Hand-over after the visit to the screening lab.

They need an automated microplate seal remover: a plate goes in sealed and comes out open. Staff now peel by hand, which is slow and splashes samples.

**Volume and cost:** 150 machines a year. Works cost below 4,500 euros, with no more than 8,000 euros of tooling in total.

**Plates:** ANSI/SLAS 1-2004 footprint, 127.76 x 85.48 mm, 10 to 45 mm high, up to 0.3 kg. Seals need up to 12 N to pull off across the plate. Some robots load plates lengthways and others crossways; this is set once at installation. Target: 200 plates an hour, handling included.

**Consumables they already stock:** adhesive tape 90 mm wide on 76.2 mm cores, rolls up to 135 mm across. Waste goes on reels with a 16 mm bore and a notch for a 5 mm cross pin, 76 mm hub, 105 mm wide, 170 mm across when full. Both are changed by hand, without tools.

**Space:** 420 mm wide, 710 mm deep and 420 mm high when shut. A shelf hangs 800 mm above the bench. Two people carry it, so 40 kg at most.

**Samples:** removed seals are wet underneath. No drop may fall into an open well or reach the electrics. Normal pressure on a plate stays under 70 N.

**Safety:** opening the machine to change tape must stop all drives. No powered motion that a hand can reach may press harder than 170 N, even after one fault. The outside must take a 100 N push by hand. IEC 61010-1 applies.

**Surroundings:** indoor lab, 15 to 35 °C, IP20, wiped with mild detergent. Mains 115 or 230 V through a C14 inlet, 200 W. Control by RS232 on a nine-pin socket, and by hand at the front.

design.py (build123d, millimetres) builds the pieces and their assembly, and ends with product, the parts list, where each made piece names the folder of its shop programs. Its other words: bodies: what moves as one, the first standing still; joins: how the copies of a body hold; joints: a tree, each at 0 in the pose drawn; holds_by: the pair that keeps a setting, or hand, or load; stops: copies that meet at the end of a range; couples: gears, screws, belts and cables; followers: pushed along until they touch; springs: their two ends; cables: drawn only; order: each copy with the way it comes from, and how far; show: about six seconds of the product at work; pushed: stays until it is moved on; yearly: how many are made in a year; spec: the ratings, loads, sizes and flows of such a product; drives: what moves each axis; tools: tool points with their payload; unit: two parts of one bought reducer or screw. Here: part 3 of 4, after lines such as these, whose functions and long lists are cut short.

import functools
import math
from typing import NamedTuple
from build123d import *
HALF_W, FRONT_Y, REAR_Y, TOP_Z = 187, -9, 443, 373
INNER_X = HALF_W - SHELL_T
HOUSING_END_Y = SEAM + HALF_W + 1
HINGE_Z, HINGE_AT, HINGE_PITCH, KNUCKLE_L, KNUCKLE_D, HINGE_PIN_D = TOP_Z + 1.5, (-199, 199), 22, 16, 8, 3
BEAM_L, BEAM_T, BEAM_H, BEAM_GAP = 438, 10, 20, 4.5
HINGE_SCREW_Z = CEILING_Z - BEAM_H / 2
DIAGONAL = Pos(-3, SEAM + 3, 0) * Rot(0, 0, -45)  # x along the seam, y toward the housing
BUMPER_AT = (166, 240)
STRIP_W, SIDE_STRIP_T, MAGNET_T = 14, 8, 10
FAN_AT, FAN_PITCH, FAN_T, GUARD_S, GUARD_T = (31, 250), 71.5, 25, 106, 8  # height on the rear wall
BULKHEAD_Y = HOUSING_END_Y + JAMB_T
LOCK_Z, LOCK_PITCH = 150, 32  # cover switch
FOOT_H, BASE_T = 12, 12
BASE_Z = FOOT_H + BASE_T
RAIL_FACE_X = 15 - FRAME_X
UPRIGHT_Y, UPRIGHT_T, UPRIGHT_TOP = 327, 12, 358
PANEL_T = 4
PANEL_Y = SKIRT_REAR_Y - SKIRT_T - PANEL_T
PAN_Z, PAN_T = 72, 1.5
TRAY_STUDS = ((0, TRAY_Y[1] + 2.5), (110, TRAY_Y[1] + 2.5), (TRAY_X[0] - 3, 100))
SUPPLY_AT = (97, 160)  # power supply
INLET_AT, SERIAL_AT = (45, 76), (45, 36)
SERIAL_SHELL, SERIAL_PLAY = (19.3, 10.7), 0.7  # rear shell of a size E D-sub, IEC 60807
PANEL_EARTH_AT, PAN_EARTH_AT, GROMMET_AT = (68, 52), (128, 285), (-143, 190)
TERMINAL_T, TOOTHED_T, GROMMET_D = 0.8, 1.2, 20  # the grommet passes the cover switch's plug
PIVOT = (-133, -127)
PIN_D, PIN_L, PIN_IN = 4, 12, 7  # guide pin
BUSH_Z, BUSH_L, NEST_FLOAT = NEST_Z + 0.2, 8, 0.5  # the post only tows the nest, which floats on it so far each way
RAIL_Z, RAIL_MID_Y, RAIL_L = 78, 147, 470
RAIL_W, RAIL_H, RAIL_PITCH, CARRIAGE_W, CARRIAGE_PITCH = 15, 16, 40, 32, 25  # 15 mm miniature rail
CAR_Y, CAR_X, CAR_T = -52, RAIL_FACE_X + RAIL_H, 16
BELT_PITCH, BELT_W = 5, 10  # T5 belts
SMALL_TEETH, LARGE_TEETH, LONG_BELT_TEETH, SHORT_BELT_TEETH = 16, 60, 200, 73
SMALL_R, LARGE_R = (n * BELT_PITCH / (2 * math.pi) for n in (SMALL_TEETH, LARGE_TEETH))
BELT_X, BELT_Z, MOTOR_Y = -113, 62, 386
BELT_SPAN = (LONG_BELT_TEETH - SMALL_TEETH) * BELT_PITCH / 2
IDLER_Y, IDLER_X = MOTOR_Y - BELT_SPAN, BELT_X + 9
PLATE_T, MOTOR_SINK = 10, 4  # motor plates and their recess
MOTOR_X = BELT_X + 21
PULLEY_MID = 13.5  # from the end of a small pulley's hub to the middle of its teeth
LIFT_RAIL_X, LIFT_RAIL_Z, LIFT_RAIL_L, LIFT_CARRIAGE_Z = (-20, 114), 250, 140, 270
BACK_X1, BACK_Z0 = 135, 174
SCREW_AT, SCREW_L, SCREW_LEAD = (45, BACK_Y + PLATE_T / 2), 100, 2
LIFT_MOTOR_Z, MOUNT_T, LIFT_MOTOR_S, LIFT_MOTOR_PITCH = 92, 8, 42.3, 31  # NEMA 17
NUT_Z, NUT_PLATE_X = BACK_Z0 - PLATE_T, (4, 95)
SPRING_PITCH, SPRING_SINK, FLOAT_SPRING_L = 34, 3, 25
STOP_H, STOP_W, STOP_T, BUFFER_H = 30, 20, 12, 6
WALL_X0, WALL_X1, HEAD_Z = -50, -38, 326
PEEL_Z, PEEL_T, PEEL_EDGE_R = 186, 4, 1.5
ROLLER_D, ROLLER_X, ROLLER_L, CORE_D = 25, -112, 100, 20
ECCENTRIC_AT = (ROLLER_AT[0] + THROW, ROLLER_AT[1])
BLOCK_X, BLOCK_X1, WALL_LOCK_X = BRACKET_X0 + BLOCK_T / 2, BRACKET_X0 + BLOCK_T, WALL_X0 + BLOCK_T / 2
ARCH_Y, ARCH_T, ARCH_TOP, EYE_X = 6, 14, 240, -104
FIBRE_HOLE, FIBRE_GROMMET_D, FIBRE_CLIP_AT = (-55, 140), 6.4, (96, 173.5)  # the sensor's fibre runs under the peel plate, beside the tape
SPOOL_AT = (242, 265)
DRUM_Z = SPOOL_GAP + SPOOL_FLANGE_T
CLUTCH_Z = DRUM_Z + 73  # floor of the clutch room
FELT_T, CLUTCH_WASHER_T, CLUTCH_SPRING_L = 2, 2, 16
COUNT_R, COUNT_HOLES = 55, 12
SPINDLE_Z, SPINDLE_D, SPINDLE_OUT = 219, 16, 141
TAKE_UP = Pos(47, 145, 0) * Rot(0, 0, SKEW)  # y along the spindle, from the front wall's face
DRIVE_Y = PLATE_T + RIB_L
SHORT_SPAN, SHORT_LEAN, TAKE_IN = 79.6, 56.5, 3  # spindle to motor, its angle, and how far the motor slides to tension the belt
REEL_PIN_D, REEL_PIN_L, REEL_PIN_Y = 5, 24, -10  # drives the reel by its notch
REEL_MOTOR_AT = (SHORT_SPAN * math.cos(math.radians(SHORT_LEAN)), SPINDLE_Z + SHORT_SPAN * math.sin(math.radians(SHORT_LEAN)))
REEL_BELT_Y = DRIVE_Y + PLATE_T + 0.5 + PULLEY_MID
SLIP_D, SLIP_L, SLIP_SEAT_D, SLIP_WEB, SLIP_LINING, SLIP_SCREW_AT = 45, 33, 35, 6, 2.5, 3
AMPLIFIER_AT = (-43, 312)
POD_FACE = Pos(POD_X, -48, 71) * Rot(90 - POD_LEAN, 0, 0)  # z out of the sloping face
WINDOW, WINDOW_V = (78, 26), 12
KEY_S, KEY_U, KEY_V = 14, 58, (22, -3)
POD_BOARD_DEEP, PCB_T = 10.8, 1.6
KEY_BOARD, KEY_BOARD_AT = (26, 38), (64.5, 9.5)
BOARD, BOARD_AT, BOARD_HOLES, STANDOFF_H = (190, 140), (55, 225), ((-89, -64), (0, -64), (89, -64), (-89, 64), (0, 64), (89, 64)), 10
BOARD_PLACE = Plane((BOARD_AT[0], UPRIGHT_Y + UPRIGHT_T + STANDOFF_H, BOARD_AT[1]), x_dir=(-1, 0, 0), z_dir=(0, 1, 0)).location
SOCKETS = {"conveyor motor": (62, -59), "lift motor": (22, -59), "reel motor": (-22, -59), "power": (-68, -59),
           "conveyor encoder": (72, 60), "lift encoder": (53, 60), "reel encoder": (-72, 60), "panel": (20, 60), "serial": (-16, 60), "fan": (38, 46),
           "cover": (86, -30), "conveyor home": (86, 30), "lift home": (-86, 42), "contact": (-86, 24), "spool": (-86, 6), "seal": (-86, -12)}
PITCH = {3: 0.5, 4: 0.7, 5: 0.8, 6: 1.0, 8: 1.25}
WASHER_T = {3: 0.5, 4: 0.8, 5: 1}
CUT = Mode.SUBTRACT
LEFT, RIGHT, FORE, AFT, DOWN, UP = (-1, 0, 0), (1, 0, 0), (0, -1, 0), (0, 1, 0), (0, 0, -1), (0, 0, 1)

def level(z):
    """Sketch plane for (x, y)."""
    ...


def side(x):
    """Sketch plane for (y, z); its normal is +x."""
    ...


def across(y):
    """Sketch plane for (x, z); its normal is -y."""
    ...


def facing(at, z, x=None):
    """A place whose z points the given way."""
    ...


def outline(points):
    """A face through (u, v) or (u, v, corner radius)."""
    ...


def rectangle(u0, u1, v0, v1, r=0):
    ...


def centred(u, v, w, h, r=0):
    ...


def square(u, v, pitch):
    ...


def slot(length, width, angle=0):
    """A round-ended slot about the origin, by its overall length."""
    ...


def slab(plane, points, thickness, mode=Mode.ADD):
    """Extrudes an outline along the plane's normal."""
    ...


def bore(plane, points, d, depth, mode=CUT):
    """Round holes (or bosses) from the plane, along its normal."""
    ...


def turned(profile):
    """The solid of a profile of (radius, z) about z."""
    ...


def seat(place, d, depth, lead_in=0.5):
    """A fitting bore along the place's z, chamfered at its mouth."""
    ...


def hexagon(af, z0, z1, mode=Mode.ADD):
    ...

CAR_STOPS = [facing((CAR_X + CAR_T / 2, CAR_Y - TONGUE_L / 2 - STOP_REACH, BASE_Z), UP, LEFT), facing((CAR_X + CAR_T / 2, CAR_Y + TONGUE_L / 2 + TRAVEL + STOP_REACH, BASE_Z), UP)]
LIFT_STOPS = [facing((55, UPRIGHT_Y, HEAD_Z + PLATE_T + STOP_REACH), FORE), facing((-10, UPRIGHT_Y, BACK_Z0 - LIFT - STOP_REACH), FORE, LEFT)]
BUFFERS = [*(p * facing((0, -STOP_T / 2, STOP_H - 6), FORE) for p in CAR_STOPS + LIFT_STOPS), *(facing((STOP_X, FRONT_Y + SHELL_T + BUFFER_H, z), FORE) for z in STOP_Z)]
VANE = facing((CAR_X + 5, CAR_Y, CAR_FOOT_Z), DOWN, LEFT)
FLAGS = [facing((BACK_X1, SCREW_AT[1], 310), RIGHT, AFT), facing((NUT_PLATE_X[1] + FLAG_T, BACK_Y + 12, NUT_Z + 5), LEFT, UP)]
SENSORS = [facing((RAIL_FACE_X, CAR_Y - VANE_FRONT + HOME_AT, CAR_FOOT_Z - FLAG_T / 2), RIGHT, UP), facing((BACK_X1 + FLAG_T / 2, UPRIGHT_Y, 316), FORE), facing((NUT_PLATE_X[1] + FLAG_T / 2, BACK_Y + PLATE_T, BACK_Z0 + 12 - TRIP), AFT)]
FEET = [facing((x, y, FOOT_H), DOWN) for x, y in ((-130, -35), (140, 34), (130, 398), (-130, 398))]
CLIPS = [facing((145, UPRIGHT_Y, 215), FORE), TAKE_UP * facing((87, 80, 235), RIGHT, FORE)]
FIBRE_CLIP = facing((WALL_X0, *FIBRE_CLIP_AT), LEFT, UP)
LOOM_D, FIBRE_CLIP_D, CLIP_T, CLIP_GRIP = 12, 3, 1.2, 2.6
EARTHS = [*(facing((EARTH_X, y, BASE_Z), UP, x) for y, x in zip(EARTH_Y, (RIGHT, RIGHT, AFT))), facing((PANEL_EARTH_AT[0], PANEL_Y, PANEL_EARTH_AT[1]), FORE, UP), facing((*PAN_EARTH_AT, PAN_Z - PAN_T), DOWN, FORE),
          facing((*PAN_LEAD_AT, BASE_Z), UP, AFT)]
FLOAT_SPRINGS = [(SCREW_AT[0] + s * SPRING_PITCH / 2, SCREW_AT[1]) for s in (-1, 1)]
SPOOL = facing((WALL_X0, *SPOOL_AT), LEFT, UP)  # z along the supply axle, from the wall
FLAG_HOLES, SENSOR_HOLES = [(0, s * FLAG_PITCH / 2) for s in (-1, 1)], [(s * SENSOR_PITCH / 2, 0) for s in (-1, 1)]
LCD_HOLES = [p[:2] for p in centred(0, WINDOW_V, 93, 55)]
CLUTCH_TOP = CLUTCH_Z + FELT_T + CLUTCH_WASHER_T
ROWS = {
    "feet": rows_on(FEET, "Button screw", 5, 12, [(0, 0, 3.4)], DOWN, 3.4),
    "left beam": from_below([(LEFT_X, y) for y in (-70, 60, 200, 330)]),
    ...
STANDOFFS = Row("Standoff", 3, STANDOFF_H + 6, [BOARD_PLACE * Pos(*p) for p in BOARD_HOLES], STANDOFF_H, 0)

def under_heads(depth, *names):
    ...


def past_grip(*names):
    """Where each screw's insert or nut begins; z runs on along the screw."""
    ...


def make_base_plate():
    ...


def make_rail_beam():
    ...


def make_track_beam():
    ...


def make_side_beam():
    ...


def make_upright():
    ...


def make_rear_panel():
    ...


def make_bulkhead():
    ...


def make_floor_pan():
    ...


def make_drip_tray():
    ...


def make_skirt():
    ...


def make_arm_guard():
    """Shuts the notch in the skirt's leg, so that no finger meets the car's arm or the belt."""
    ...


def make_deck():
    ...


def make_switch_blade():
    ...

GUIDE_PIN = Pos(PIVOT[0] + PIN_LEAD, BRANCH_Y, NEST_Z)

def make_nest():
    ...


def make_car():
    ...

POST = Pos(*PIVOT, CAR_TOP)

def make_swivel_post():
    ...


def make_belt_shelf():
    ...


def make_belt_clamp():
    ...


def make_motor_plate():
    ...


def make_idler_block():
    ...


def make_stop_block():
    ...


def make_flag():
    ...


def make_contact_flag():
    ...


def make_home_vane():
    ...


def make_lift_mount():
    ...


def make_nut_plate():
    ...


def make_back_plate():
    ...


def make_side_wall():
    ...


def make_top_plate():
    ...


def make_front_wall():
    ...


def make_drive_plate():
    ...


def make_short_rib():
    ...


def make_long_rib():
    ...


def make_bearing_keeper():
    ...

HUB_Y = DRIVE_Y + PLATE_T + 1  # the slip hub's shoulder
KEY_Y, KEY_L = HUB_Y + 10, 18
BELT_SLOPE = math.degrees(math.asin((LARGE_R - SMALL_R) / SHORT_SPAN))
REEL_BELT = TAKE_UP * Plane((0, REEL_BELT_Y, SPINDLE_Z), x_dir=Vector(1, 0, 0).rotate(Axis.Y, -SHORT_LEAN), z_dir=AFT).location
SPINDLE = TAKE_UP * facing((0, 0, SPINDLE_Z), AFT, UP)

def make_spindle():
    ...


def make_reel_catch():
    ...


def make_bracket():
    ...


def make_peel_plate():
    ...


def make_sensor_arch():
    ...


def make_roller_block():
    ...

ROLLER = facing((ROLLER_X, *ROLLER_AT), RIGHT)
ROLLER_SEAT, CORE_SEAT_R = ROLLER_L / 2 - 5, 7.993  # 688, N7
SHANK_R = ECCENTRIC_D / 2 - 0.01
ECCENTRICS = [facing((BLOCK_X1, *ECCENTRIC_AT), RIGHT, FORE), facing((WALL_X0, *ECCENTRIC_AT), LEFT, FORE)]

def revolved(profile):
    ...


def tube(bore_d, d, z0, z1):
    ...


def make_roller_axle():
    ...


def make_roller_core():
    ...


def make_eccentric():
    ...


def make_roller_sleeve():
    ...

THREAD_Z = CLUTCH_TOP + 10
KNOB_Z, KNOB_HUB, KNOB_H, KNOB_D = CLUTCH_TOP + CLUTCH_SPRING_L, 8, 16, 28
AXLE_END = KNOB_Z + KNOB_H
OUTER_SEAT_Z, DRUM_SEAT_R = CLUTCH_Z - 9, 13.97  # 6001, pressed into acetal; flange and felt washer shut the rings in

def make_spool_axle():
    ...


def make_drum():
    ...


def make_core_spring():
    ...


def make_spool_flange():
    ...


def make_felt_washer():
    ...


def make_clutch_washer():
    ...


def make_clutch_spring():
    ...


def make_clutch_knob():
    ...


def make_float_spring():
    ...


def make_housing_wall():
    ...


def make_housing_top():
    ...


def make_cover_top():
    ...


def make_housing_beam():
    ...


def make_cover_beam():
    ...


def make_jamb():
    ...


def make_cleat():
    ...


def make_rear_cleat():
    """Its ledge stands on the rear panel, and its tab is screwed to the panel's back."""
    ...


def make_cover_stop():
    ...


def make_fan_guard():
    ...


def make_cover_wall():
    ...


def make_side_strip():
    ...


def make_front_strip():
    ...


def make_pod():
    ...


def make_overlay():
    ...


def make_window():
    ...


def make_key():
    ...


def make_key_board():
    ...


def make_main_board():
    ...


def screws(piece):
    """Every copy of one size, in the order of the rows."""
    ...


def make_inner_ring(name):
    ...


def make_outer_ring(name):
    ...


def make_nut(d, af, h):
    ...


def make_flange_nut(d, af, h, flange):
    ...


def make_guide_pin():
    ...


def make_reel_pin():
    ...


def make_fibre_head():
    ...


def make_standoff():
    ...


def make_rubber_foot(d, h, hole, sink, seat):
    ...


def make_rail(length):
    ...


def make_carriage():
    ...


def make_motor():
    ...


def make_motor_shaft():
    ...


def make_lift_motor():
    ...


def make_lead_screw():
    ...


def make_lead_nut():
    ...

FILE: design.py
def toothed(teeth, z0, z1, phase):
    """A T5 pulley's toothed body; one groove lies at the phase angle."""
    r = teeth * BELT_PITCH / (2 * math.pi) - 0.5
    groove = [(r * math.cos(1.7 / r), -r * math.sin(1.7 / r)), (r - 1.95, -0.9), (r - 1.95, 0.9), (r * math.cos(1.7 / r), r * math.sin(1.7 / r))]
    slab(level(z0), [tuple(Vector(p).rotate(Axis.Z, phase + k * 360 / teeth))[:2] for k in range(teeth) for p in groove], z1 - z0)


def make_small_pulley():
    with BuildPart() as pulley:
        toothed(SMALL_TEETH, -6, 6, 0)
        add(turned(rectangle(0, 14, 6, 7.5)))
        add(turned([(0, -PULLEY_MID), (9, -PULLEY_MID), (9, -7.5), (14, -7.5), (14, -6), (0, -6)]))
        bore(level(-PULLEY_MID), [(0, 0)], 8, 21)
        bore(side(0), [(0, 3 - PULLEY_MID)], 4, 9)
    return pulley.part


def make_large_pulley():
    with BuildPart() as pulley:
        toothed(LARGE_TEETH, -7.5, 7.5, 90 - BELT_SLOPE + 180 / LARGE_TEETH + 90 - SHORT_LEAN)
        for way in (-1, 1):  # recessed down to the web that the linings grip
            bore(level(way * SLIP_WEB / 2), [(0, 0)], SLIP_D + 5, way * 7.5)
        bore(level(-SLIP_WEB / 2), [(0, 0)], SLIP_SEAT_D + 0.06, SLIP_WEB)
    return pulley.part


def make_slip_hub():
    """From the shoulder: flange, lining, the pulley's seat, lining, pressure ring, disc spring and adjusting nut."""
    r, seat_r = SLIP_D / 2, SLIP_SEAT_D / 2
    near, far = (REEL_BELT_Y - HUB_Y + s * SLIP_WEB / 2 for s in (-1, 1))
    ring, nut = far + SLIP_LINING + 3, SLIP_L - 8
    with BuildPart() as hub:
        add(turned([(0, 0), (r, 0), (r, near - SLIP_LINING), (r - 0.5, near - SLIP_LINING), (r - 0.5, near), (seat_r, near), (seat_r, far), (r - 0.5, far), (r - 0.5, far + SLIP_LINING), (r, far + SLIP_LINING),
                    (r, ring), (r - 3, nut), (r, nut), (r, SLIP_L - 2), (seat_r, SLIP_L - 2), (seat_r, SLIP_L), (0, SLIP_L)]))
        seat(Location(), 12, SLIP_L)
        slab(level(0), rectangle(0, 7.8, -2.01, 2.01), SLIP_L, CUT)
        bore(side(7), [(0, SLIP_SCREW_AT)], 4, r)
    return hub.part


def make_idler():
    with BuildPart() as idler:
        toothed(SMALL_TEETH, -6, 6, 0)
        for z in (-7.5, 6):
            add(turned(rectangle(0, 14, z, z + 1.5)))
        bore(level(-7.5), [(0, 0)], 9.1, 15)
    return idler.part


def make_set_screw(length):
    with BuildPart() as screw:
        add(turned([(0, 0), (2, 0), (2, 0.7 - length), (1.3, -length), (0, -length)]))
        hexagon(2, -2, 0, CUT)
    return screw.part


def make_parallel_key():
    with BuildPart() as key:
        extrude(Plane((3.5, 0, KEY_Y), x_dir=UP, z_dir=RIGHT) * slot(KEY_L, 4), 4)
    return key.part


def make_belt(r1, r2, span, teeth):
    """An endless T5 belt round pitch radii r1, at the origin, and r2, on x."""
    lean = math.asin((r1 - r2) / span)
    run, wrap = span * math.cos(lean), r2 * (math.pi - 2 * lean)
    pitch = (2 * run + wrap + r1 * (math.pi + 2 * lean)) / teeth

    def point(s, h):
        if s < run:
            return (r1 + h) * math.sin(lean) + s * math.cos(lean), (r1 + h) * math.cos(lean) - s * math.sin(lean)
        if s < run + wrap:
            turn = math.pi / 2 - lean - (s - run) / r2
            return span + (r2 + h) * math.cos(turn), (r2 + h) * math.sin(turn)
        if s < 2 * run + wrap:
            x, y = point(2 * run + wrap - s - 1e-9, h)
            return x, -y
        turn = lean - math.pi / 2 - (s - 2 * run - wrap) / r1
        return (r1 + h) * math.cos(turn), (r1 + h) * math.sin(turn)

    inside = [point((k + 0.5) * pitch + u, h) for k in range(teeth) for u, h in ((-1.325, -0.45), (-0.888, -1.7), (0.888, -1.7), (1.325, -0.45))]
    a, b = point(0, 0.5), point(run - 1e-9, 0.5)
    with BuildPart() as belt:
        with BuildSketch():
            with BuildLine():
                Line(a, b)
                ThreePointArc(b, (span + r2 + 0.5, 0), (b[0], -b[1]))
                Line((b[0], -b[1]), (a[0], -a[1]))
                ThreePointArc((a[0], -a[1]), (-r1 - 0.5, 0), a)
            make_face()
            add(outline(inside), mode=CUT)
        extrude(amount=BELT_W / 2, both=True)
    return belt.part


def make_slot_sensor():
    with BuildPart() as sensor:
        slab(level(0), centred(0, 0, 26, 7, 1), 3)
        for u in (-4.4, 4.4):
            slab(level(3), centred(u, 0, 3.8, 7), 9)
        bore(level(0), SENSOR_HOLES, 3.2, 3)
    return sensor.part


def make_box_part(w, h, t, holes, d):
    """A potted sensor with its screw holes along z."""
    with BuildPart() as box:
        slab(level(0), centred(0, 0, w, h, 1.5), t)
        bore(level(0), [(s * holes / 2, 0) for s in (-1, 1)], d, t)
    return box.part


def make_power_supply():
    with BuildPart() as supply:
        slab(level(0), rectangle(-57.5, 57.5, -107.5, 90.5), 30)
        slab(level(0), rectangle(-57.5, 57.5, 90.5, 107.5), 8)
        slab(level(8), rectangle(-45, 45, 92, 106), 10)
        bore(level(18), [(9.5 * k, 99) for k in range(-4, 5)], 6, 1.5, Mode.ADD)
        for k in range(-5, 6):
            slab(level(30), centred(9 * k, -8, 4, 170), -1, CUT)
        bore(level(0), [p[:2] for p in centred(0, 0, 50, 150)], 4, 4)
    return supply.part


def make_inlet():
    with BuildPart() as inlet:
        slab(level(0), centred(0, 0, 31, 51.5, 2), 3)
        slab(level(0), centred(0, 0, 50, 12, 5), 3)
        slab(level(0), centred(0, 0, 27, 47, 2), -24)
        slab(level(3), centred(0, 14, 19, 13, 1), 3)
        slab(level(3), [(-12, -22), (12, -22), (12, -11), (7, -6), (-7, -6), (-12, -11)], -17, CUT)
        for u, v in ((-7, -16), (0, -12), (7, -16)):
            slab(level(-14), centred(u, v, 2, 4), 14)
            slab(level(-24), centred(u, v, 0.8, 4.8), -8)
        bore(level(0), [(-20, 0), (20, 0)], 3.4, 3)
    return inlet.part


def make_serial_socket():
    with BuildPart() as socket:
        slab(level(0), centred(0, 0, 31, 12.5, 1.5), 1)
        slab(level(1), [(-7.4, -4, 2), (7.4, -4, 2), (8.8, 4, 2), (-8.8, 4, 2)], 6)
        slab(level(0), centred(0, 0, *SERIAL_SHELL, 2.5), -8)
        bore(level(7), [(2.77 * (k - 2), 1.42) for k in range(5)] + [(2.77 * (k - 1.5), -1.42) for k in range(4)], 1.1, -5)
        bore(level(0), [(-12.5, 0), (12.5, 0)], 3.1, 1)
    return socket.part


def make_fan():
    with BuildPart() as fan:
        slab(level(0), centred(0, 0, 80, 80, 4), FAN_T)
        bore(level(0), [(0, 0)], 76.4, FAN_T)
        bore(level(0), [(0, 0)], 35, FAN_T - 2, Mode.ADD)
        for w, h in ((78, 3), (3, 78)):
            slab(level(0), centred(0, 0, w, h), 3)
        for k in range(7):
            slab(Plane(Rot(0, 0, k * 360 / 7) * Pos(0, 0, 13) * Rot(40, 0, 0)), rectangle(14, 36, -9, 9, 3), 1.2)
        bore(level(0), square(0, 0, FAN_PITCH), 4.3, FAN_T)
    return fan.part


def make_display():
    with BuildPart() as display:
        slab(level(0), centred(0, WINDOW_V, 98, 60), -PCB_T)
        slab(level(0), centred(0, WINDOW_V, 96.8, 39.5), 7.6)
        slab(level(-PCB_T), centred(-15, WINDOW_V + 12, 42, 19), -6)  # I2C adapter
        bore(level(0), LCD_HOLES, 3, -PCB_T)
    return display.part


def make_tact_switch():
    with BuildPart() as switch:
        slab(level(0), centred(0, 0, 6, 6), 3.5)
        bore(level(3.5), [(0, 0)], 3.5, 1.5, Mode.ADD)
    return switch.part


def make_hinge_leaf(way, knuckles):
    with BuildPart() as leaf:
        slab(across(way * BEAM_GAP), centred(0, HINGE_SCREW_Z, 38, 16, 4), 2 * way)
        for t0, t1 in knuckles:
            slab(across(way * BEAM_GAP), rectangle(t0, t1, HINGE_SCREW_Z, HINGE_Z), 2 * way)
            bore(side(t0), [(0, HINGE_Z)], KNUCKLE_D, t1 - t0, Mode.ADD)
        bore(side(-KNUCKLE_L), [(0, HINGE_Z)], HINGE_PIN_D + 0.06 * (way < 0), 2 * KNUCKLE_L)
        bore(across(way * BEAM_GAP), [(s * HINGE_PITCH / 2, HINGE_SCREW_Z) for s in (-1, 1)], 4.3, 2 * way)
    return leaf.part


def clip_eye(d):
    """The middle of a P-clip's loop, from its screw."""
    return d / 2 + 8, 0, d / 2 + CLIP_T


def make_cable_clip(d):
    """The cable runs along y above the origin, the screw is at +x."""
    screw, _, eye = clip_eye(d)
    r, bend, upper, end = (d + CLIP_T) / 2, 1 + CLIP_T / 2, CLIP_GRIP - CLIP_T / 2, screw + 5
    fall = math.degrees(math.asin((eye - upper - bend) / (r + bend)))
    knee = (r + bend) * math.cos(math.radians(fall))
    with BuildPart() as clip:
        with BuildLine(Plane.XZ) as path:
            Line((end, CLIP_T / 2), (0, CLIP_T / 2))
            CenterArc((0, eye), r, -90, -270 - fall)
            CenterArc((knee, upper + bend), bend, 180 - fall, 90 + fall)
            Line((knee, upper), (end, upper))
        with BuildSketch(Plane((end, 0, CLIP_T / 2), x_dir=AFT, z_dir=LEFT)):
            Rectangle(10, CLIP_T)
        sweep(path=path.line)
        bore(level(0), [(screw, 0)], 4.4, 5)
        fillet(clip.edges().filter_by(Axis.Z).group_by(Axis.X)[-1], 4)
    return clip.part


def clip_on(screw, d):
    return screw * Pos(clip_eye(d)[0], 0, 0) * Rot(0, 0, 180)


def make_grommet(hole):
    """Its tapered nose is pushed through a 4 mm plate and springs out behind it."""
    r = hole / 2
    return revolved([(r / 2, -3), (r - 0.8, -3), (r + 0.4, -0.5), (r + 0.4, 0), (r, 0), (r, 4), (r + 2, 4), (r + 2, 5.5, 0.7), (r / 2, 5.5)])


def make_ring_terminal():
    with BuildPart() as terminal:
        bore(level(0), [(0, 0)], 8.5, TERMINAL_T, Mode.ADD)
        slab(level(0), rectangle(-14, 0, -2, 2), TERMINAL_T)
        bore(side(-14), [(0, 2.5)], 4.6, 8, Mode.ADD)
        bore(level(0), [(0, 0)], 4.3, TERMINAL_T)
    return terminal.part


# ======== Places of the drive parts

LONG_BELT = facing((BELT_X, MOTOR_Y, BELT_Z), LEFT, FORE)
HALF_TOOTH = 180 / SMALL_TEETH
CONVEYOR_PULLEY = LONG_BELT * Rot(0, 0, 90 + HALF_TOOTH)
REEL_PULLEY = REEL_BELT * Pos(SHORT_SPAN, 0, 0) * Rot(0, 0, 90 - BELT_SLOPE - math.degrees(((BELT_PITCH / 2 - SHORT_SPAN * math.cos(math.radians(BELT_SLOPE))) % BELT_PITCH) / SMALL_R))
REEL_MOTOR = TAKE_UP * facing((REEL_MOTOR_AT[0], DRIVE_Y + MOTOR_SINK, REEL_MOTOR_AT[1]), AFT)
SET_SCREW = facing((8.5, 0, 3 - PULLEY_MID), RIGHT)
SLIP_HUB = SPINDLE * Pos(0, 0, HUB_Y)
ECCENTRIC_LOCKS = [facing((BLOCK_X, ECCENTRIC_AT[0] + SHANK_R + 5, ECCENTRIC_AT[1]), AFT), facing((WALL_LOCK_X, ECCENTRIC_AT[0] - SHANK_R - 12, ECCENTRIC_AT[1]), FORE)]
LIFT_MOTOR = Pos(*SCREW_AT, LIFT_MOTOR_Z)
SPINDLE_BEARINGS = [SPINDLE * Pos(0, 0, y) for y in (PLATE_T - 7, DRIVE_Y)]
SPOOL_BEARINGS = [SPOOL * Pos(0, 0, z) for z in (DRUM_Z, OUTER_SEAT_Z)]
ROLLER_BEARINGS = [ROLLER * Pos(0, 0, z) for z in (-ROLLER_L / 2, ROLLER_SEAT)]
COUNTER = facing((WALL_X0 - 2, SPOOL_AT[0], SPOOL_AT[1] - COUNT_R), RIGHT)
EYE = Pos(EYE_X, ARCH_Y + ARCH_T / 2, ARCH_TOP) * Rot(0, 0, -90)
HERE = Location()

if __name__ == "__main__":
    assembly = Compound(children=[
        HERE * make_base_plate(),  # Base plate-1
        HERE * make_rail_beam(),  # Rail beam-1
        HERE * make_track_beam(),  # Track beam-1
        HERE * make_side_beam(),  # Side beam-1
        HERE * make_upright(),  # Upright-1
        HERE * make_rear_panel(),  # Rear panel-1
        HERE * make_bulkhead(),  # Bulkhead-1
        HERE * make_floor_pan(),  # Floor pan-1
        HERE * make_drip_tray(),  # Drip tray-1
        HERE * make_skirt(),  # Skirt-1
        HERE * make_arm_guard(),  # Arm guard-1

        HERE * make_deck(),  # Deck-1
        HERE * make_switch_blade(),  # Switch blade-1
        HERE * make_nest(),  # Nest-1
        HERE * make_car(),  # Car-1
        POST * make_swivel_post(),  # Swivel post-1
        HERE * make_belt_shelf(),  # Belt shelf-1
        HERE * make_belt_clamp(),  # Belt clamp-1
        HERE * make_motor_plate(),  # Motor plate-1
        HERE * make_idler_block(),  # Idler block-1
        *[p * make_stop_block() for p in CAR_STOPS + LIFT_STOPS],  # Stop block
        FLAGS[0] * make_flag(),  # Flag-1
        FLAGS[1] * make_contact_flag(),  # Contact flag-1
        VANE * make_home_vane(),  # Home vane-1
        HERE * make_lift_mount(),  # Lift mount-1
        HERE * make_nut_plate(),  # Nut plate-1
        *[Pos(*p, BACK_Z0 - SPRING_SINK) * make_float_spring() for p in FLOAT_SPRINGS],  # Float spring
        HERE * make_back_plate(),  # Back plate-1
        HERE * make_side_wall(),  # Side wall-1
        HERE * make_top_plate(),  # Top plate-1
        TAKE_UP * make_front_wall(),  # Front wall-1
        TAKE_UP * make_drive_plate(),  # Drive plate-1
        TAKE_UP * make_short_rib(),  # Short rib-1
        TAKE_UP * make_long_rib(),  # Long rib-1
        TAKE_UP * make_bearing_keeper(),  # Bearing keeper-1
        SPINDLE * make_spindle(),  # Take-up spindle-1
        SPINDLE * make_reel_catch(),  # Reel catch-1
        HERE * make_bracket(),  # Windowed bracket-1
        HERE * make_peel_plate(),  # Peel plate-1
        HERE * make_sensor_arch(),  # Sensor arch-1
        HERE * make_roller_block(),  # Roller block-1
        *[p * make_eccentric() for p in ECCENTRICS],  # Eccentric
        ROLLER * make_roller_axle(),  # Roller axle-1
        ROLLER * make_roller_core(),  # Roller core-1
        ROLLER * make_roller_sleeve(),  # Roller sleeve-1
        SPOOL * make_spool_axle(),  # Spool axle-1
        SPOOL * make_drum(),  # Supply drum-1
        SPOOL * make_core_spring(),  # Core spring-1
        SPOOL * make_spool_flange(),  # Spool flange-1
        SPOOL * Pos(0, 0, CLUTCH_Z) * make_felt_washer(),  # Felt washer-1
        SPOOL * Pos(0, 0, CLUTCH_Z + FELT_T) * make_clutch_washer(),  # Clutch washer-1
        SPOOL * Pos(0, 0, CLUTCH_TOP) * make_clutch_spring(),  # Clutch spring-1
        SPOOL * Pos(0, 0, KNOB_Z) * make_clutch_knob(),  # Clutch knob-1
        HERE * make_housing_wall(),  # Housing wall-1
        HERE * make_housing_top(),  # Housing top-1
        DIAGONAL * make_housing_beam(),  # Housing beam-1
        HERE * make_jamb(),  # Jamb-1
        HERE * make_cleat(),  # Cleat-1
        HERE * make_rear_cleat(),  # Rear cleat-1
        HERE * make_cover_stop(),  # Cover stop-1
        HERE * make_fan_guard(),  # Fan guard-1
        HERE * make_cover_wall(),  # Cover wall-1
        HERE * make_cover_top(),  # Cover top-1
        DIAGONAL * make_cover_beam(),  # Cover beam-1
        HERE * make_side_strip(),  # Side strip-1
        HERE * make_front_strip(),  # Front strip-1
        HERE * make_pod(),  # Control pod-1
        POD_FACE * make_overlay(),  # Overlay-1
        POD_FACE * make_window(),  # Display window-1
        *[POD_FACE * Pos(KEY_U, v) * make_key() for v in KEY_V],  # Key cap
        POD_FACE * Pos(*KEY_BOARD_AT, -POD_BOARD_DEEP - PCB_T) * make_key_board(),  # Key board-1
        BOARD_PLACE * make_main_board(),  # Main board-1
        facing((RAIL_FACE_X, RAIL_MID_Y, RAIL_Z), RIGHT) * make_rail(RAIL_L),  # Conveyor rail-1
        facing((RAIL_FACE_X, CAR_Y, RAIL_Z), RIGHT) * make_carriage(),  # Conveyor carriage-1
        *[facing((x, UPRIGHT_Y, LIFT_RAIL_Z), FORE, UP) * make_rail(LIFT_RAIL_L) for x in LIFT_RAIL_X],  # Lift rail
        *[facing((x, UPRIGHT_Y, LIFT_CARRIAGE_Z), FORE, UP) * make_carriage() for x in LIFT_RAIL_X],  # Lift carriage
        *[p * make_motor() for p in (facing((MOTOR_X, MOTOR_Y, BELT_Z), LEFT), REEL_MOTOR)],  # Stepper motor
        *[p * make_motor_shaft() for p in (CONVEYOR_PULLEY * Pos(0, 0, BELT_X - MOTOR_X), REEL_PULLEY * Pos(0, 0, DRIVE_Y + MOTOR_SINK - REEL_BELT_Y))],  # Motor shaft
        *[p * make_small_pulley() for p in (CONVEYOR_PULLEY, REEL_PULLEY)],  # Motor pulley
        *[p * make_set_screw(5) for p in (CONVEYOR_PULLEY * SET_SCREW, REEL_PULLEY * SET_SCREW, ECCENTRIC_LOCKS[0])],  # Set screw M4x5
        LONG_BELT * Pos(BELT_SPAN, 0, 0) * Rot(0, 0, 90 - HALF_TOOTH) * make_idler(),  # Idler-1
        facing((IDLER_X, IDLER_Y, BELT_Z), LEFT) * tube(5.1, 9, 0, 17),  # Idler sleeve-1
        LONG_BELT * make_belt(SMALL_R, SMALL_R, BELT_SPAN, LONG_BELT_TEETH),  # Conveyor belt-1
        REEL_BELT * make_belt(LARGE_R, SMALL_R, SHORT_SPAN, SHORT_BELT_TEETH),  # Take-up belt-1
        SPINDLE * Pos(0, 0, REEL_BELT_Y) * make_large_pulley(),  # Spindle pulley-1
        SLIP_HUB * make_slip_hub(),  # Slip hub-1
        SPINDLE * make_parallel_key(),  # Parallel key-1
        *[p * make_set_screw(12) for p in (SLIP_HUB * facing((19.5, 0, SLIP_SCREW_AT), RIGHT), ECCENTRIC_LOCKS[1])],  # Set screw M4x12
        LIFT_MOTOR * make_lift_motor(),  # Lift motor-1
        LIFT_MOTOR * make_lead_screw(),  # Lead screw-1
        Pos(*SCREW_AT, NUT_Z) * make_lead_nut(),  # Lead nut-1
        *[p * make_inner_ring("6903") for p in SPINDLE_BEARINGS],  # Spindle bearing inner
        *[p * make_outer_ring("6903") for p in SPINDLE_BEARINGS],  # Spindle bearing outer
        *[p * make_inner_ring("6001") for p in SPOOL_BEARINGS],  # Spool bearing inner
        *[p * make_outer_ring("6001") for p in SPOOL_BEARINGS],  # Spool bearing outer
        *[p * make_inner_ring("688") for p in ROLLER_BEARINGS],  # Roller bearing inner
        *[p * make_outer_ring("688") for p in ROLLER_BEARINGS],  # Roller bearing outer
        Pos(*PIVOT, BUSH_Z) * revolved([(3.3, 0), (6, 0), (6, 1), (4, 1), (4, BUSH_L - 0.5), (3.8, BUSH_L), (3, BUSH_L), (3, 0.3)]),  # Swivel bush-1
        GUIDE_PIN * Pos(0, 0, PIN_IN - PIN_L) * make_guide_pin(),  # Guide pin-1
        SPINDLE * facing((REEL_PIN_L - SPINDLE_D / 2, 0, REEL_PIN_Y), RIGHT) * make_reel_pin(),  # Reel pin-1
        *[p * tube(3.2, 9, 0, 0.8) for p in under_heads(0.8, "nest", "post")],  # Large washer M3
        *[p * tube(3.2, 7, 0, WASHER_T[3]) for p in under_heads(WASHER_T[3], "housing")],  # Washer M3
        *[p * tube(4.3, 9, 0, WASHER_T[4]) for p in under_heads(WASHER_T[4], "idler block") + under_heads(ROWS["cover hinges"].grip, "cover hinges") + under_heads(WASHER_T[4], "cleat", "rear cleat", "skirt rear")],  # Washer M4
        *[p * tube(5.3, 10, 0, WASHER_T[5]) for p in under_heads(WASHER_T[5], "skirt left", "skirt right")],  # Washer M5
        *[p * tube(4.3, 8, 0, TOOTHED_T) for p in EARTHS],  # Toothed washer M4
        *[p * Rot(180, 0, 0) * tube(4, 5, -6, 0) for p in past_grip("pod", "housing hinges", "fan guard")],  # Insert M4
        *[p * make_nut(4, 7, 5) for p in past_grip("fan", "cover hinges", "pan earth")],  # Lock nut M4
        *[p * make_flange_nut(5, 8, 5, 11.8) for p in past_grip("reel motor")],  # Flange nut M5
        *[p * make_standoff() for p in [*STANDOFFS.places, *(Pos(*at, PAN_Z + STANDOFF_H) for at in TRAY_STUDS)]],  # Standoff
        *[facing((*at, PAN_Z - PAN_T), DOWN) * make_nut(3, 5.5, 4) for at in TRAY_STUDS],  # Lock nut M3
        *[p * make_rubber_foot(25, FOOT_H, 5.3, 11, 3.4) for p in FEET],  # Foot
        *[p * make_rubber_foot(12, BUFFER_H, 3.3, 6.8, 2.2) for p in BUFFERS],  # Buffer
        facing((*BUMPER_AT, TOP_Z), DOWN) * revolved([(0, 0), (5, 0), (4.2, -3), (0, -3)]),  # Bumper-1
        *[DIAGONAL * Pos(t, 0, 0) * make_hinge_leaf(1, ((-KNUCKLE_L / 2, -3), (3, KNUCKLE_L / 2))) for t in HINGE_AT],  # Hinge fork
        *[DIAGONAL * Pos(t, 0, 0) * make_hinge_leaf(-1, ((-2.9, 2.9),)) for t in HINGE_AT],  # Hinge tongue
        *[DIAGONAL * facing((t, 0, HINGE_Z), RIGHT) * tube(0, HINGE_PIN_D, -KNUCKLE_L / 2, KNUCKLE_L / 2) for t in HINGE_AT],  # Hinge pin
        *[p * make_slot_sensor() for p in SENSORS],  # Slot sensor
        COUNTER * revolved(rectangle(0, 4, 0, 30)),  # Spool counter-1
        *[COUNTER * Pos(0, 0, z) * make_nut(8, 13, 4) for z in (2 + WALL_X1 - WALL_X0, 0.5)],  # Nut M8
        EYE * make_fibre_head(),  # Seal sensor-1
        EYE * Pos(0, 0, -15.2) * make_nut(6, 10, 3.2),  # Nut M6-1
        TAKE_UP * facing((AMPLIFIER_AT[0], 0, AMPLIFIER_AT[1]), FORE) * make_box_part(70, 12, 10, 40, 3.2),  # Sensor amplifier-1
        facing((-171, HOUSING_END_Y, LOCK_Z), FORE, UP) * make_box_part(48, 13, 14, LOCK_PITCH, 3.2),  # Cover switch-1
        facing((SIDE_STRIP_T - INNER_X, 325, LOCK_Z), RIGHT, UP) * make_box_part(48, 12, MAGNET_T, LOCK_PITCH, 3.2),  # Cover magnet-1
        Pos(*SUPPLY_AT, BASE_Z) * make_power_supply(),  # Power supply-1
        facing((INLET_AT[0], PANEL_Y + PANEL_T, INLET_AT[1]), AFT, LEFT) * make_inlet(),  # Mains inlet-1
        facing((SERIAL_AT[0], PANEL_Y + PANEL_T, SERIAL_AT[1]), AFT, LEFT) * make_serial_socket(),  # Serial socket-1
        *[p * Pos(0, 0, TOOTHED_T) * make_ring_terminal() for p in EARTHS],  # Earth terminal
        facing((FAN_AT[0], REAR_Y, FAN_AT[1]), FORE) * make_fan(),  # Fan-1
        POD_FACE * Pos(0, 0, -POD_BOARD_DEEP) * make_display(),  # Display-1
        *[POD_FACE * Pos(KEY_U, v, -POD_BOARD_DEEP) * make_tact_switch() for v in KEY_V],  # Tact switch
        facing((GROMMET_AT[0], BULKHEAD_Y, GROMMET_AT[1]), AFT) * make_grommet(GROMMET_D),  # Grommet-1
        Pos(*FIBRE_HOLE, PEEL_Z) * make_grommet(FIBRE_GROMMET_D),  # Fibre grommet-1
        clip_on(FIBRE_CLIP, FIBRE_CLIP_D) * make_cable_clip(FIBRE_CLIP_D),  # Fibre clip-1
        *[clip_on(p, LOOM_D) * make_cable_clip(LOOM_D) for p in CLIPS],  # Cable clip
        *screws("Button screw M3x6"),  # Button screw M3x6
        *screws("Button screw M3x8"),  # Button screw M3x8
        *screws("Button screw M3x10"),  # Button screw M3x10
        *screws("Button screw M3x16"),  # Button screw M3x16
        *screws("Button screw M3x20"),  # Button screw M3x20
        *screws("Button screw M4x6"),  # Button screw M4x6
        *screws("Button screw M4x8"),  # Button screw M4x8
        *screws("Button screw M4x10"),  # Button screw M4x10
        *screws("Button screw M4x12"),  # Button screw M4x12
        *screws("Button screw M4x16"),  # Button screw M4x16
        *screws("Button screw M4x20"),  # Button screw M4x20
        *screws("Button screw M4x35"),  # Button screw M4x35
        *screws("Button screw M5x12"),  # Button screw M5x12
        *screws("Cap screw M3x8"),  # Cap screw M3x8
        *screws("Cap screw M3x10"),  # Cap screw M3x10
        *screws("Cap screw M3x12"),  # Cap screw M3x12
        *screws("Cap screw M3x16"),  # Cap screw M3x16
        *screws("Cap screw M4x8"),  # Cap screw M4x8
        *screws("Cap screw M4x10"),  # Cap screw M4x10
        *screws("Cap screw M4x12"),  # Cap screw M4x12
        *screws("Cap screw M4x16"),  # Cap screw M4x16
        *screws("Cap screw M4x20"),  # Cap screw M4x20
        *screws("Cap screw M5x10"),  # Cap screw M5x10
        *screws("Cap screw M5x12"),  # Cap screw M5x12
        *screws("Cap screw M5x16"),  # Cap screw M5x16
        *screws("Cap screw M5x25"),  # Cap screw M5x25
        *screws("Cap screw M6x20"),  # Cap screw M6x20
        *screws("Countersunk screw M4x12"),  # Countersunk screw M4x12
        *screws("Dowel 4x12"),  # Dowel 4x12
        *screws("Dowel 4x16"),  # Dowel 4x16
        *screws("Jack post M3x5"),  # Jack post M3x5
        *screws("Shoulder screw M4x14"),  # Shoulder screw M4x14
        *screws("Shoulder screw M5x25.5"),  # Shoulder screw M5x25.5
        *screws("Tapping screw 2.9x9.5"),  # Tapping screw 2.9x9.5
    ])


# ======== The product

def own(name, material, finish, **more):
    return {name: {"folder": name.lower().replace(" ", "_").replace("-", "_"), "material": material, "finish": finish, **more}}


def unit(bought, material, finish, grams, **more):
    return {"bought": bought, "material": material, "finish": finish, "grams": grams, **more}


def thread(d, start, end, male=False, pitch=None):
    return {"male": male, "d": d, "pitch": pitch or PITCH[d], "from": list(start), "to": list(end)}


def of(*names, only=None):
    """The copies of these rows of screws."""
    found = []
    for name in names:
        before = list(ROWS)[:list(ROWS).index(name)]
        first = sum(len(ROWS[n].places) for n in before if ROWS[n].piece == ROWS[name].piece)
        found += [f"{ROWS[name].piece}-{first + k + 1}" for k in only or range(len(ROWS[name].places))]
    return found


def many(name, *numbers):
    return [f"{name}-{k}" for k in numbers]


def ones(*names):
    return [f"{name}-1" for name in names]


def rings(name, k):
    return [f"{name} bearing {ring}-{k}" for ring in ("inner", "outer")]


def spot(place, *at):
    return [round(v, 3) for v in (place * Pos(*at)).position]


def way_of(place, way=UP):
    return [round(v, 5) for v in (place * Pos(*way)).position - place.position]


def put(copies, way=UP, travel=60, **more):
    return {"put": [copies] if isinstance(copies, str) else copies, "from": list(way), "travel": travel, **more}


def drive_in(*names, only=None):
    """One step for each row of screws."""
    return [put(of(n, only=only), way_of(ROWS[n].places[only[0] if only else 0]), ROWS[n].length + ROWS[n].sink + 2) for n in names]


def group(name, *steps):
    return {"group": name, "steps": list(steps)}


def earthed(*numbers):
    """Toothed washers and terminals, ready for their screws."""
    return [put(many(name, *numbers), way_of(EARTHS[numbers[0] - 1]), 10) for name in ("Toothed washer M4", "Earth terminal")]


def stop_group(k):
    return group(f"stop {k}", {"put": [f"Stop block-{k}"]}, put(f"Buffer-{k}", way_of(BUFFERS[k - 1]), 10), *drive_in("buffers", only=[k - 1]))


def hinge(name, on, place, way=UP, **more):
    return {"name": name, "type": "hinge", "on": on, "moves": name, "at": spot(place, 0, 0, 0), "axis": way_of(place, way), **more}


def cable(d, finish, *points):
    """Points of (body, place); the cable leaves each toward the next."""
    at = [Vector(p) for _, p in points]
    ways = [(at[min(k + 1, len(at) - 1)] - at[k]).normalized() + (at[k] - at[k - 1]).normalized() if 0 < k < len(at) - 1 else at[1] - at[0] if k == 0 else at[k] - at[k - 1] for k in range(len(at))]
    return {"d": d, "finish": finish, "through": [[body, list(p), [round(v, 3) for v in w.normalized()]] for (body, p), w in zip(points, ways)]}


def on(body, *points):
    return [(body, p) for p in points]


def socket(name, pin=0):
    """From a socket of the main board, straight out; a single core leaves from its pin, so far off the middle."""
    u, v = SOCKETS[name]
    return on("frame", spot(BOARD_PLACE, u + pin, v, PCB_T), spot(BOARD_PLACE, u + pin, v, 15))


ALU, STEEL, BLACK, BARE = "aluminium 6061-T6", "stainless steel 303", "black anodised", "aluminium"
BLUE, TINT, WHITE, GREY = "#2f3486 plastic", "#1c4fb4 clear", "#f4f3ee plastic", "#dcdcde plastic"
MOTOR = "NEMA stepper motor 23, 56 x 76, D shaft 8, 1.9 N m, 2.8 A, with 1000-line encoder"
SCREW_MOTOR = "lead screw stepper motor 17 x 48, Tr8 x 2, 100 long, 2 A, with 1000-line encoder"
HINGE = "torque hinge 38 x 51, barrel 8, 1.4 N m, for M4"  # the pair holds the cover at any angle
IDLER = "timing idler pulley T5, 16 teeth, 10 mm belt, on ball bearings, bore 5"
SLIP = "friction slip hub (torque limiter) 45 x 33, 2 to 10 N m, set to 2.8 N m, bored 12 with keyway and an M4 set-screw hole, fitted with a T5 toothed pulley of 60 teeth"
RAIL = "profile rail and carriage miniature 15, long, {} long, 6.37 kN"
CARRIAGE_THREADS = [thread(3, (*p, RAIL_H), (*p, RAIL_H - 4)) for p in square(0, 0, CARRIAGE_PITCH)]
STANDARDS = {"Cap screw": "ISO4762", "Button screw": "ISO7380", "Countersunk screw": "ISO10642", "Tapping screw": "TAPPING", "Dowel": "ISO2338"}
OUT, IN, NORMAL = way_of(SPINDLE, DOWN), way_of(SPINDLE), way_of(POD_FACE)
BEHIND = [-v for v in NORMAL]
FROM_POD = {"path": [[8 * v for v in BEHIND], [0, 70, 0]]}

pieces = {}
for name in ("Base plate", "Rail beam", "Car", "Belt shelf", "Belt clamp", "Motor plate", "Idler block", "Stop block", "Lift mount", "Nut plate", "Roller core"):
    pieces |= own(name, ALU, BARE)
for name in ("Track beam", "Side beam", "Upright", "Deck", "Back plate", "Side wall", "Top plate", "Front wall", "Drive plate", "Short rib", "Long rib", "Bearing keeper", "Windowed bracket",
             "Sensor arch", "Roller block", "Spool flange", "Jamb"):
    pieces |= own(name, ALU, BLACK)
for name in ("Swivel post", "Take-up spindle", "Roller axle", "Switch blade"):
    pieces |= own(name, STEEL, "stainless steel")
for name in ("Flag", "Home vane", "Clutch washer", "Peel plate"):
    pieces |= own(name, "stainless steel 304", "stainless steel")
for name in ("Housing wall", "Housing top", "Housing beam", "Cleat", "Cover stop"):
    pieces |= own(name, "ABS V0", BLUE)
for name in ("Cover wall", "Cover top", "Cover beam", "Side strip", "Front strip"):
    pieces |= own(name, "acrylic", TINT)
for name in ("Float spring", "Clutch spring"):
    pieces |= own(name, "spring steel", "steel")
for name, steel in (("Rear panel", "mild steel S235"), ("Bulkhead", "mild steel S235"), ("Floor pan", "steel DC01")):
    pieces |= own(name, steel, "black paint")
for name in ("Main board", "Key board"):
    pieces |= own(name, "FR4", "green plastic")
pieces |= {
    **own("Skirt", "ABS V0", GREY), **own("Arm guard", "ABS V0", GREY), **own("Drip tray", "ABS", WHITE), **own("Fan guard", "ABS V0", "black plastic"), **own("Nest", "acetal (POM)", WHITE),
    **own("Spool axle", STEEL, "stainless steel", threads=[thread(8, (0, 0, THREAD_Z + 2), (0, 0, AXLE_END), True)]), **own("Supply drum", "acetal (POM)", "black plastic"),
    **own("Clutch knob", "acetal (POM)", "black plastic", threads=[thread(8, (0, 0, 0), (0, 0, KNOB_H))]), **own("Felt washer", "felt", "grey felt"),
    **own("Core spring", "stainless spring steel 301", "stainless steel", flexible=True), **own("Reel catch", "stainless spring steel 301", "stainless steel", flexible=True), **own("Roller sleeve", "rubber NR", "#b5a67a rubber"),
    **own("Control pod", "PA12", "#f8f8f5 paint"), **own("Overlay", "PET", "#fbfbfa plastic"), **own("Display window", "acrylic", "#3c3a9a clear"), **own("Key cap", "resin", "#4353b4 plastic"),
    **own("Eccentric", STEEL, "stainless steel"), **own("Contact flag", "stainless steel 304", "stainless steel"), **own("Rear cleat", "ABS V0", BLUE),
    "Conveyor rail": unit(RAIL.format(RAIL_L), "stainless steel", "ground steel", 498), "Conveyor carriage": unit(RAIL.format(RAIL_L), "stainless steel", "ground steel", 92, threads=CARRIAGE_THREADS),
    "Lift rail": unit(RAIL.format(LIFT_RAIL_L), "stainless steel", "ground steel", 148), "Lift carriage": unit(RAIL.format(LIFT_RAIL_L), "stainless steel", "ground steel", 92, threads=CARRIAGE_THREADS),
    "Stepper motor": unit(MOTOR, "laminated steel", "black paint", 1080), "Motor shaft": unit(MOTOR, STEEL, "ground steel", 10),
    "Lift motor": unit(SCREW_MOTOR, "laminated steel", "black paint", 390, threads=[thread(3, (*p, 0), (*p, -4.5)) for p in square(0, 0, LIFT_MOTOR_PITCH)]),
    "Lead screw": unit(SCREW_MOTOR, "stainless steel 304", "rolled steel", 35), "Lead nut": unit(SCREW_MOTOR, "brass", "brass", 14),
    "Motor pulley": unit("flanged T5 toothed pulley 21 T5/16, bored 8, with an M4 set-screw hole", "aluminium 6061", BARE, 19, threads=[thread(4, (4, 0, 3 - PULLEY_MID), (9, 0, 3 - PULLEY_MID))]),
    "Spindle pulley": unit(SLIP, "aluminium 6061", BARE, 210), "Slip hub": unit(SLIP, "steel", "blackened steel", 300, threads=[thread(4, (7.8, 0, SLIP_SCREW_AT), (SLIP_D / 2, 0, SLIP_SCREW_AT))]),
    "Idler": unit(IDLER, "aluminium 6061", BARE, 20), "Idler sleeve": unit(IDLER, "steel", "steel", 6),
    "Conveyor belt": unit("timing belt T5, 10 wide, endless, 1000 long, 200 teeth", "rubber", "black rubber", 24, flexible=True),
    "Take-up belt": unit("timing belt T5, 10 wide, endless, 365 long, 73 teeth", "rubber", "black rubber", 9, flexible=True),
    "Parallel key": unit("parallel key DIN 6885 A 4 x 4 x 18", "steel C45", "steel", 2),
    **{f"{name} bearing {ring}": {"bought": f"BEARING {size}"} for name, size in (("Spindle", 6903), ("Spool", 6001), ("Roller", 688)) for ring in ("inner", "outer")},
    "Swivel bush": unit("PTFE-lined flange bush, shaft 6, housing 8, 8 long", "steel, bronze and PTFE", "bronze", 1.8),
    "Set screw M4x5": {"bought": "ISO4026 M4x5"}, "Set screw M4x12": {"bought": "ISO4026 M4x12"}, **{f"Washer M{d}": {"bought": f"ISO7089 M{d}"} for d in WASHER_T},
    "Insert M4": {"bought": "INSERT M4x6"}, "Lock nut M3": {"bought": "ISO10511 M3"}, "Lock nut M4": {"bought": "ISO10511 M4"}, "Nut M6": {"bought": "ISO4035 M6x0.75"}, "Nut M8": {"bought": "ISO4035 M8x1"}, "Bumper": {"bought": "FOOT 10x3", "finish": "black rubber"},
    "Large washer M3": unit("large or penny washer ISO7093 M3, 9 x 0.8, zinc steel", "mild steel", "zinc steel", 0.35), "Toothed washer M4": unit("serrated lock washer DIN 6798 A M4", "spring steel", "zinc steel", 0.15),
    "Flange nut M5": unit("serrated flange nut M5, class 8, zinc plated, DIN 6923", "steel, class 8", "zinc steel", 2.1, threads=[thread(5, (0, 0, 0), (0, 0, 5))]),
    "Guide pin": unit("grooved pin ISO 8745 4 x 12, grooved for half its length", STEEL, "stainless steel", 1.2),
    "Reel pin": unit("slotted spring pin ISO 8752 5 x 24, heavy duty, 17.54 kN", "spring steel", "steel", 2.2),
    ROWS["serial"].piece: unit("D-sub jack post 4-40, male M3 x 5", "brass", "nickel", 0.8, threads=[thread(3, (0, 0, 0), (0, 0, -5), True)]),
    "Standoff": unit("hexagon standoff M3 x 10, male 6", "brass", "nickel", 2, threads=[thread(3, (0, 0, 0), (0, 0, -6)), thread(3, (0, 0, -STANDOFF_H), (0, 0, -STANDOFF_H - 6), True)]),
    "Foot": unit("screw-on instrument foot, rubber with a steel washer, 25 across, 12 high, for M5", "rubber", "black rubber", 6), "Buffer": unit("screw-on rubber bump stop with a steel washer, 12 across, 6 high, for M3", "rubber", "black rubber", 0.9),
    "Hinge fork": unit(HINGE, "steel", "blackened steel", 16), "Hinge tongue": unit(HINGE, "steel", "blackened steel", 12), "Hinge pin": unit(HINGE, "steel", "ground steel", 0.9),
    "Slot sensor": unit("slotted optical sensor, 5 mm slot, 5 to 24 V, PNP, light-on, with lead", "PBT", "black plastic", 4),
    "Spool counter": unit("inductive proximity sensor M8 x 1 x 30, 2 mm on all metals, 24 V, NPN, with lead", "brass", "nickel", 12, threads=[thread(8, (0, 0, 0), (0, 0, 30), True, 1)]),
    "Seal sensor": unit("reflective fibre-optic sensor head M6 x 0.75, right-angle", "brass", "nickel", 5, threads=[thread(6, (0, 0, 0), (0, 0, -16), True, 0.75)]),
    "Sensor amplifier": unit("fibre-optic sensor amplifier 24 V 1 W, analogue output", "PC", "#b9bcc8 plastic", 20),
    "Cover switch": unit("magnetic safety switch 24 V 0.5 A, with lead", "ABS", "#a8201a plastic", 18), "Cover magnet": unit("actuator magnet for a safety switch", "ABS", "#a8201a plastic", 20),
    "Power supply": unit("switch-mode power supply LRS-200-24, 115/230 V to 24 V 8.8 A, 200 W", "aluminium", BARE, 660, threads=[thread(4, (x, y, 0), (x, y, 4)) for x, y, _ in centred(0, 0, 50, 150)]),
    "Mains inlet": unit("IEC appliance inlet with switch and fuse, C14, 10 A, screwed", "PA6", "black plastic", 30),  # its fuse is T 4 A
    "Serial socket": unit("D-sub DE-9 socket, solder cups", "steel", "nickel", 8), "Earth terminal": unit("ring terminal M4, 1.5 mm2", "copper", "tin", 1),
    **{name: unit(f"push-fit cable grommet, bore {d / 2:g}, for a {d:g} hole in a 4 panel", "rubber", "black rubber", grams) for name, d, grams in (("Grommet", GROMMET_D, 2.5), ("Fibre grommet", FIBRE_GROMMET_D, 0.3))},
    "Fan": unit("axial fan 80 x 80 x 25, 24 V 2 W, 64 m3/h", "PBT", "black plastic", 74),
    "Display": unit("character LCD module 2004, 20 x 4, 98 x 60, 5 V, with I2C adapter", "FR4", "#2a2f8a plastic", 72),
    "Tact switch": unit("tact switch 6 x 6 x 5, surface mount", "PA6", "black plastic", 0.3),
    **{name: unit(f"nylon P-clip {d} mm, 10 wide, M4, black", "PA6", "black plastic", grams, flexible=True) for name, d, grams in (("Cable clip", LOOM_D, 0.95), ("Fibre clip", FIBRE_CLIP_D, 0.5))},
    **{r.piece: {"bought": f"{STANDARDS[r.kind]} {r.piece.split()[-1]}", "finish": "stainless steel"} for r in ROWS.values() if r.kind in STANDARDS},
    **{r.piece: unit(f"shoulder screw {r.d + 1} x {r.grip}, M{r.d}", "alloy steel", "blackened steel", grams, threads=[thread(r.d, (0, 0, -r.grip), (0, 0, -r.length), True)])
       for r, grams in ((ROWS["guides"], 8), (ROWS["pan left"], 3.4))},
}

POD_INSERTS, HOUSING_INSERTS, HATCH_INSERTS = many("Insert M4", 1, 2, 3, 4), many("Insert M4", 5, 6, 7, 8), many("Insert M4", 9, 10, 11, 12)
COVER_WASHERS, COVER_NUTS, MOTOR_NUTS = many("Washer M4", 3, 4, 5, 6), many("Lock nut M4", 5, 6, 7, 8), many("Flange nut M5", 1, 2, 3, 4)
bodies = {
    "frame": [],
    "car": [*ones("Car", "Conveyor carriage", "Swivel post", "Belt shelf", "Belt clamp", "Home vane"), *many("Large washer M3", 1, 2), *of("car", "car datum", "shelf", "clamp", "vane", "nest", "post")],
    "swivel": ones("Nest", "Swivel bush", "Guide pin"),
    "orientation switch": ones("Switch blade"),
    "conveyor motor": ones("Motor shaft", "Motor pulley", "Set screw M4x5"),
    "idler": ones("Idler"),
    "lift screw": ones("Lead screw"),
    "head": [*ones("Back plate", "Side wall", "Top plate", "Front wall", "Drive plate", "Short rib", "Long rib", "Bearing keeper", "Windowed bracket", "Peel plate", "Sensor arch", "Roller block", "Roller axle",
                   "Spool axle", "Clutch washer", "Clutch spring", "Felt washer", "Take-up belt", "Spool counter", "Seal sensor", "Nut M6", "Fibre clip", "Fibre grommet", "Sensor amplifier"), *many("Nut M8", 1, 2), *MOTOR_NUTS,
             *many("Lift carriage", 1, 2), *many("Float spring", 1, 2), "Stepper motor-2", "Flag-1", "Slot sensor-3", "Cable clip-2", *many("Eccentric", 1, 2), "Set screw M4x5-3", "Set screw M4x12-2",
             *many("Spindle bearing outer", 1, 2), *many("Spool bearing inner", 1, 2), *many("Roller bearing inner", 1, 2),
             *of("guides", "back plate", "side wall", "top plate", "take-up", "ribs front", "ribs rear", "rib dowels front", "rib dowels rear", "keeper", "reel motor", "amplifier", "bracket", "roller block",
                 "peel plate", "peel corner", "arch", "axle", "head flag", "nut sensor", "head clip", "fibre clip", "spring seats", "back plate datum", "side wall dowels", "bracket dowels", "roller block dowel", "take-up dowels")],
    "drag": ones("Clutch knob"),
    "nut": [*ones("Nut plate", "Lead nut", "Contact flag"), *of("nut", "nut flag")],
    "take-up": ones("Spindle pulley"),
    "reel slip": [*ones("Take-up spindle", "Slip hub", "Parallel key", "Set screw M4x12", "Reel pin", "Reel catch"), *many("Spindle bearing inner", 1, 2), *of("reel catch")],
    "take-up motor": ["Motor shaft-2", "Motor pulley-2", "Set screw M4x5-2"],
    "supply": [*ones("Supply drum", "Spool flange", "Core spring"), *many("Spool bearing outer", 1, 2), *of("spool flange", "core spring")],
    "roller": [*ones("Roller core", "Roller sleeve"), *many("Roller bearing outer", 1, 2)],
    "cover": [*ones("Cover wall", "Cover top", "Cover beam", "Side strip", "Front strip", "Cover magnet"), *many("Hinge tongue", 1, 2), *COVER_WASHERS, *COVER_NUTS, *of("cover hinges", "magnet")],
}

joins = [
    *([a, b, "glue"] for a, b in (ones(*pair) for pair in (
        ("Housing wall", "Housing top"), ("Housing beam", "Housing top"), ("Arm guard", "Skirt"), ("Cleat", "Housing wall"), ("Rear cleat", "Housing wall"), ("Cover stop", "Housing wall"), ("Bumper", "Housing top"),
        ("Cover wall", "Cover top"), ("Cover beam", "Cover top"), ("Side strip", "Cover wall"), ("Front strip", "Cover wall"),
        ("Overlay", "Control pod"), ("Display window", "Control pod"), ("Roller sleeve", "Roller core"), ("Felt washer", "Clutch washer")))),
    # The inserts are melted in; the inner rings on the two standing axles are a push fit, so that drum and roller come off by hand
    *([copy, f"{host}-1", "press"] for host, copies in {
        "Housing beam": HOUSING_INSERTS, "Housing wall": HATCH_INSERTS, "Control pod": POD_INSERTS, "Base plate": of("left beam dowels", "upright dowels"), "Rail beam": of("deck dowels", "rail datum"),
        "Side beam": of("cleat dowels"), "Car": of("car datum"), "Upright": of("lift rail datums"), "Back plate": of("back plate datum", "side wall dowels"), "Side wall": of("bracket dowels"), "Windowed bracket": of("roller block dowel"),
        "Short rib": of("rib dowels front", "rib dowels rear", only=[0]), "Long rib": of("rib dowels front", "rib dowels rear", only=[1]),
        "Nest": ones("Swivel bush", "Guide pin"), "Take-up spindle": [*many("Spindle bearing inner", 1, 2), *ones("Reel pin", "Parallel key")],
        "Front wall": ["Spindle bearing outer-1", *of("take-up dowels")], "Drive plate": ["Spindle bearing outer-2"], "Supply drum": many("Spool bearing outer", 1, 2), "Spool axle": many("Spool bearing inner", 1, 2),
        "Roller core": many("Roller bearing outer", 1, 2), "Roller axle": many("Roller bearing inner", 1, 2)}.items() for copy in copies),
    *([f"Hinge pin-{k}", f"Hinge fork-{k}", "press"] for k in (1, 2)),
    *([switch, "Key board-1", "solder"] for switch in many("Tact switch", 1, 2)),
    ["Drip tray-1", "Floor pan-1", "rests"],
]

SPOOL_OUT, TO_COVER, TO_HOUSING = LEFT, way_of(DIAGONAL, FORE), way_of(DIAGONAL, AFT)
order = [
    {"put": ["Base plate-1"]}, put(many("Foot", 1, 2, 3, 4), DOWN, 15), *drive_in("feet", "left beam dowels", "upright dowels"),
    put("Power supply-1"), *drive_in("supply"), *earthed(1, 2, 3), *drive_in("earth"),
    *(stop_group(k) for k in (1, 2, 3, 4)),
    # The lead nut comes off its screw to be fixed under the nut plate, and is then run on again
    group("lift nut", {"put": ["Nut plate-1"]}, put("Lead nut-1", DOWN, 20), *drive_in("nut"), put("Contact flag-1", RIGHT), *drive_in("nut flag")),
    group("lift drive", {"put": ones("Lift motor", "Lead screw")}, put("Lift mount-1", UP, 110), *drive_in("lift motor"), put("@lift nut", UP, 40)),
    group("head back", {"put": ["Back plate-1"]}, *drive_in("back plate datum", "side wall dowels"), put("Slot sensor-3", AFT), *drive_in("nut sensor"), put("Flag-1", RIGHT), *drive_in("head flag", "spring seats"),
          put(many("Float spring", 1, 2), DOWN, 30), put("@lift drive", DOWN), *drive_in("guides")),
    group("column", {"put": ["Upright-1"]}, *drive_in("lift rail datums"), put(many("Lift rail", 1, 2), FORE), *drive_in("lift rails"), put(many("Lift carriage", 1, 2), UP, 90),
          put("Slot sensor-2", FORE), *drive_in("head sensor"), put("Cable clip-1", FORE), *drive_in("frame clip"),
          put("@head back", FORE), *drive_in("lift mount", "back plate"), put("@stop 4", FORE), *drive_in("lift stops", only=[2, 3])),
    put("@column"), *drive_in("upright"),
    put("Track beam-1", LEFT, 20), *drive_in("track beam", "upright left"), put("Side beam-1", RIGHT, 20), *drive_in("side beam", "upright right", "cleat dowels"),
    group("conveyor drive", {"put": ["Motor plate-1"]}, put(["Stepper motor-1", "Motor shaft-1"], RIGHT, 30), *drive_in("conveyor motor"), put("Motor pulley-1", LEFT, 20),
          put("Set screw M4x5-1", way_of(CONVEYOR_PULLEY, RIGHT), 8)),
    put("@conveyor drive"), *drive_in("motor plate"),
    group("rear panel", {"put": ["Rear panel-1"]}, put(ones("Mains inlet", "Serial socket"), AFT, 40), *drive_in("inlet", "serial"), *earthed(4), *drive_in("panel earth")),
    put("@rear panel", AFT), *drive_in("rear panel"),
    # The pan goes in with its earth lead hanging free; the lead is then drawn through the upright to its own screw
    group("pan", {"put": ["Floor pan-1"]}, *drive_in("pan earth"), *earthed(5), put("Lock nut M4-9", DOWN, 10), put(many("Standoff", 7, 8, 9), UP, 10), put(many("Lock nut M3", 1, 2, 3), DOWN, 10)),
    put("@pan", FORE, 330), *drive_in("pan left", "pan right"), *earthed(6), *drive_in("pan lead"),
    group("idler", {"put": ["Idler block-1"]}, put(ones("Idler", "Idler sleeve"), LEFT, 20), *drive_in("idler")),
    put("@stop 1"), put("@stop 2"), *drive_in("car stops"), put("@idler"), put(many("Washer M4", 1, 2), DOWN, 5), *drive_in("idler block"),
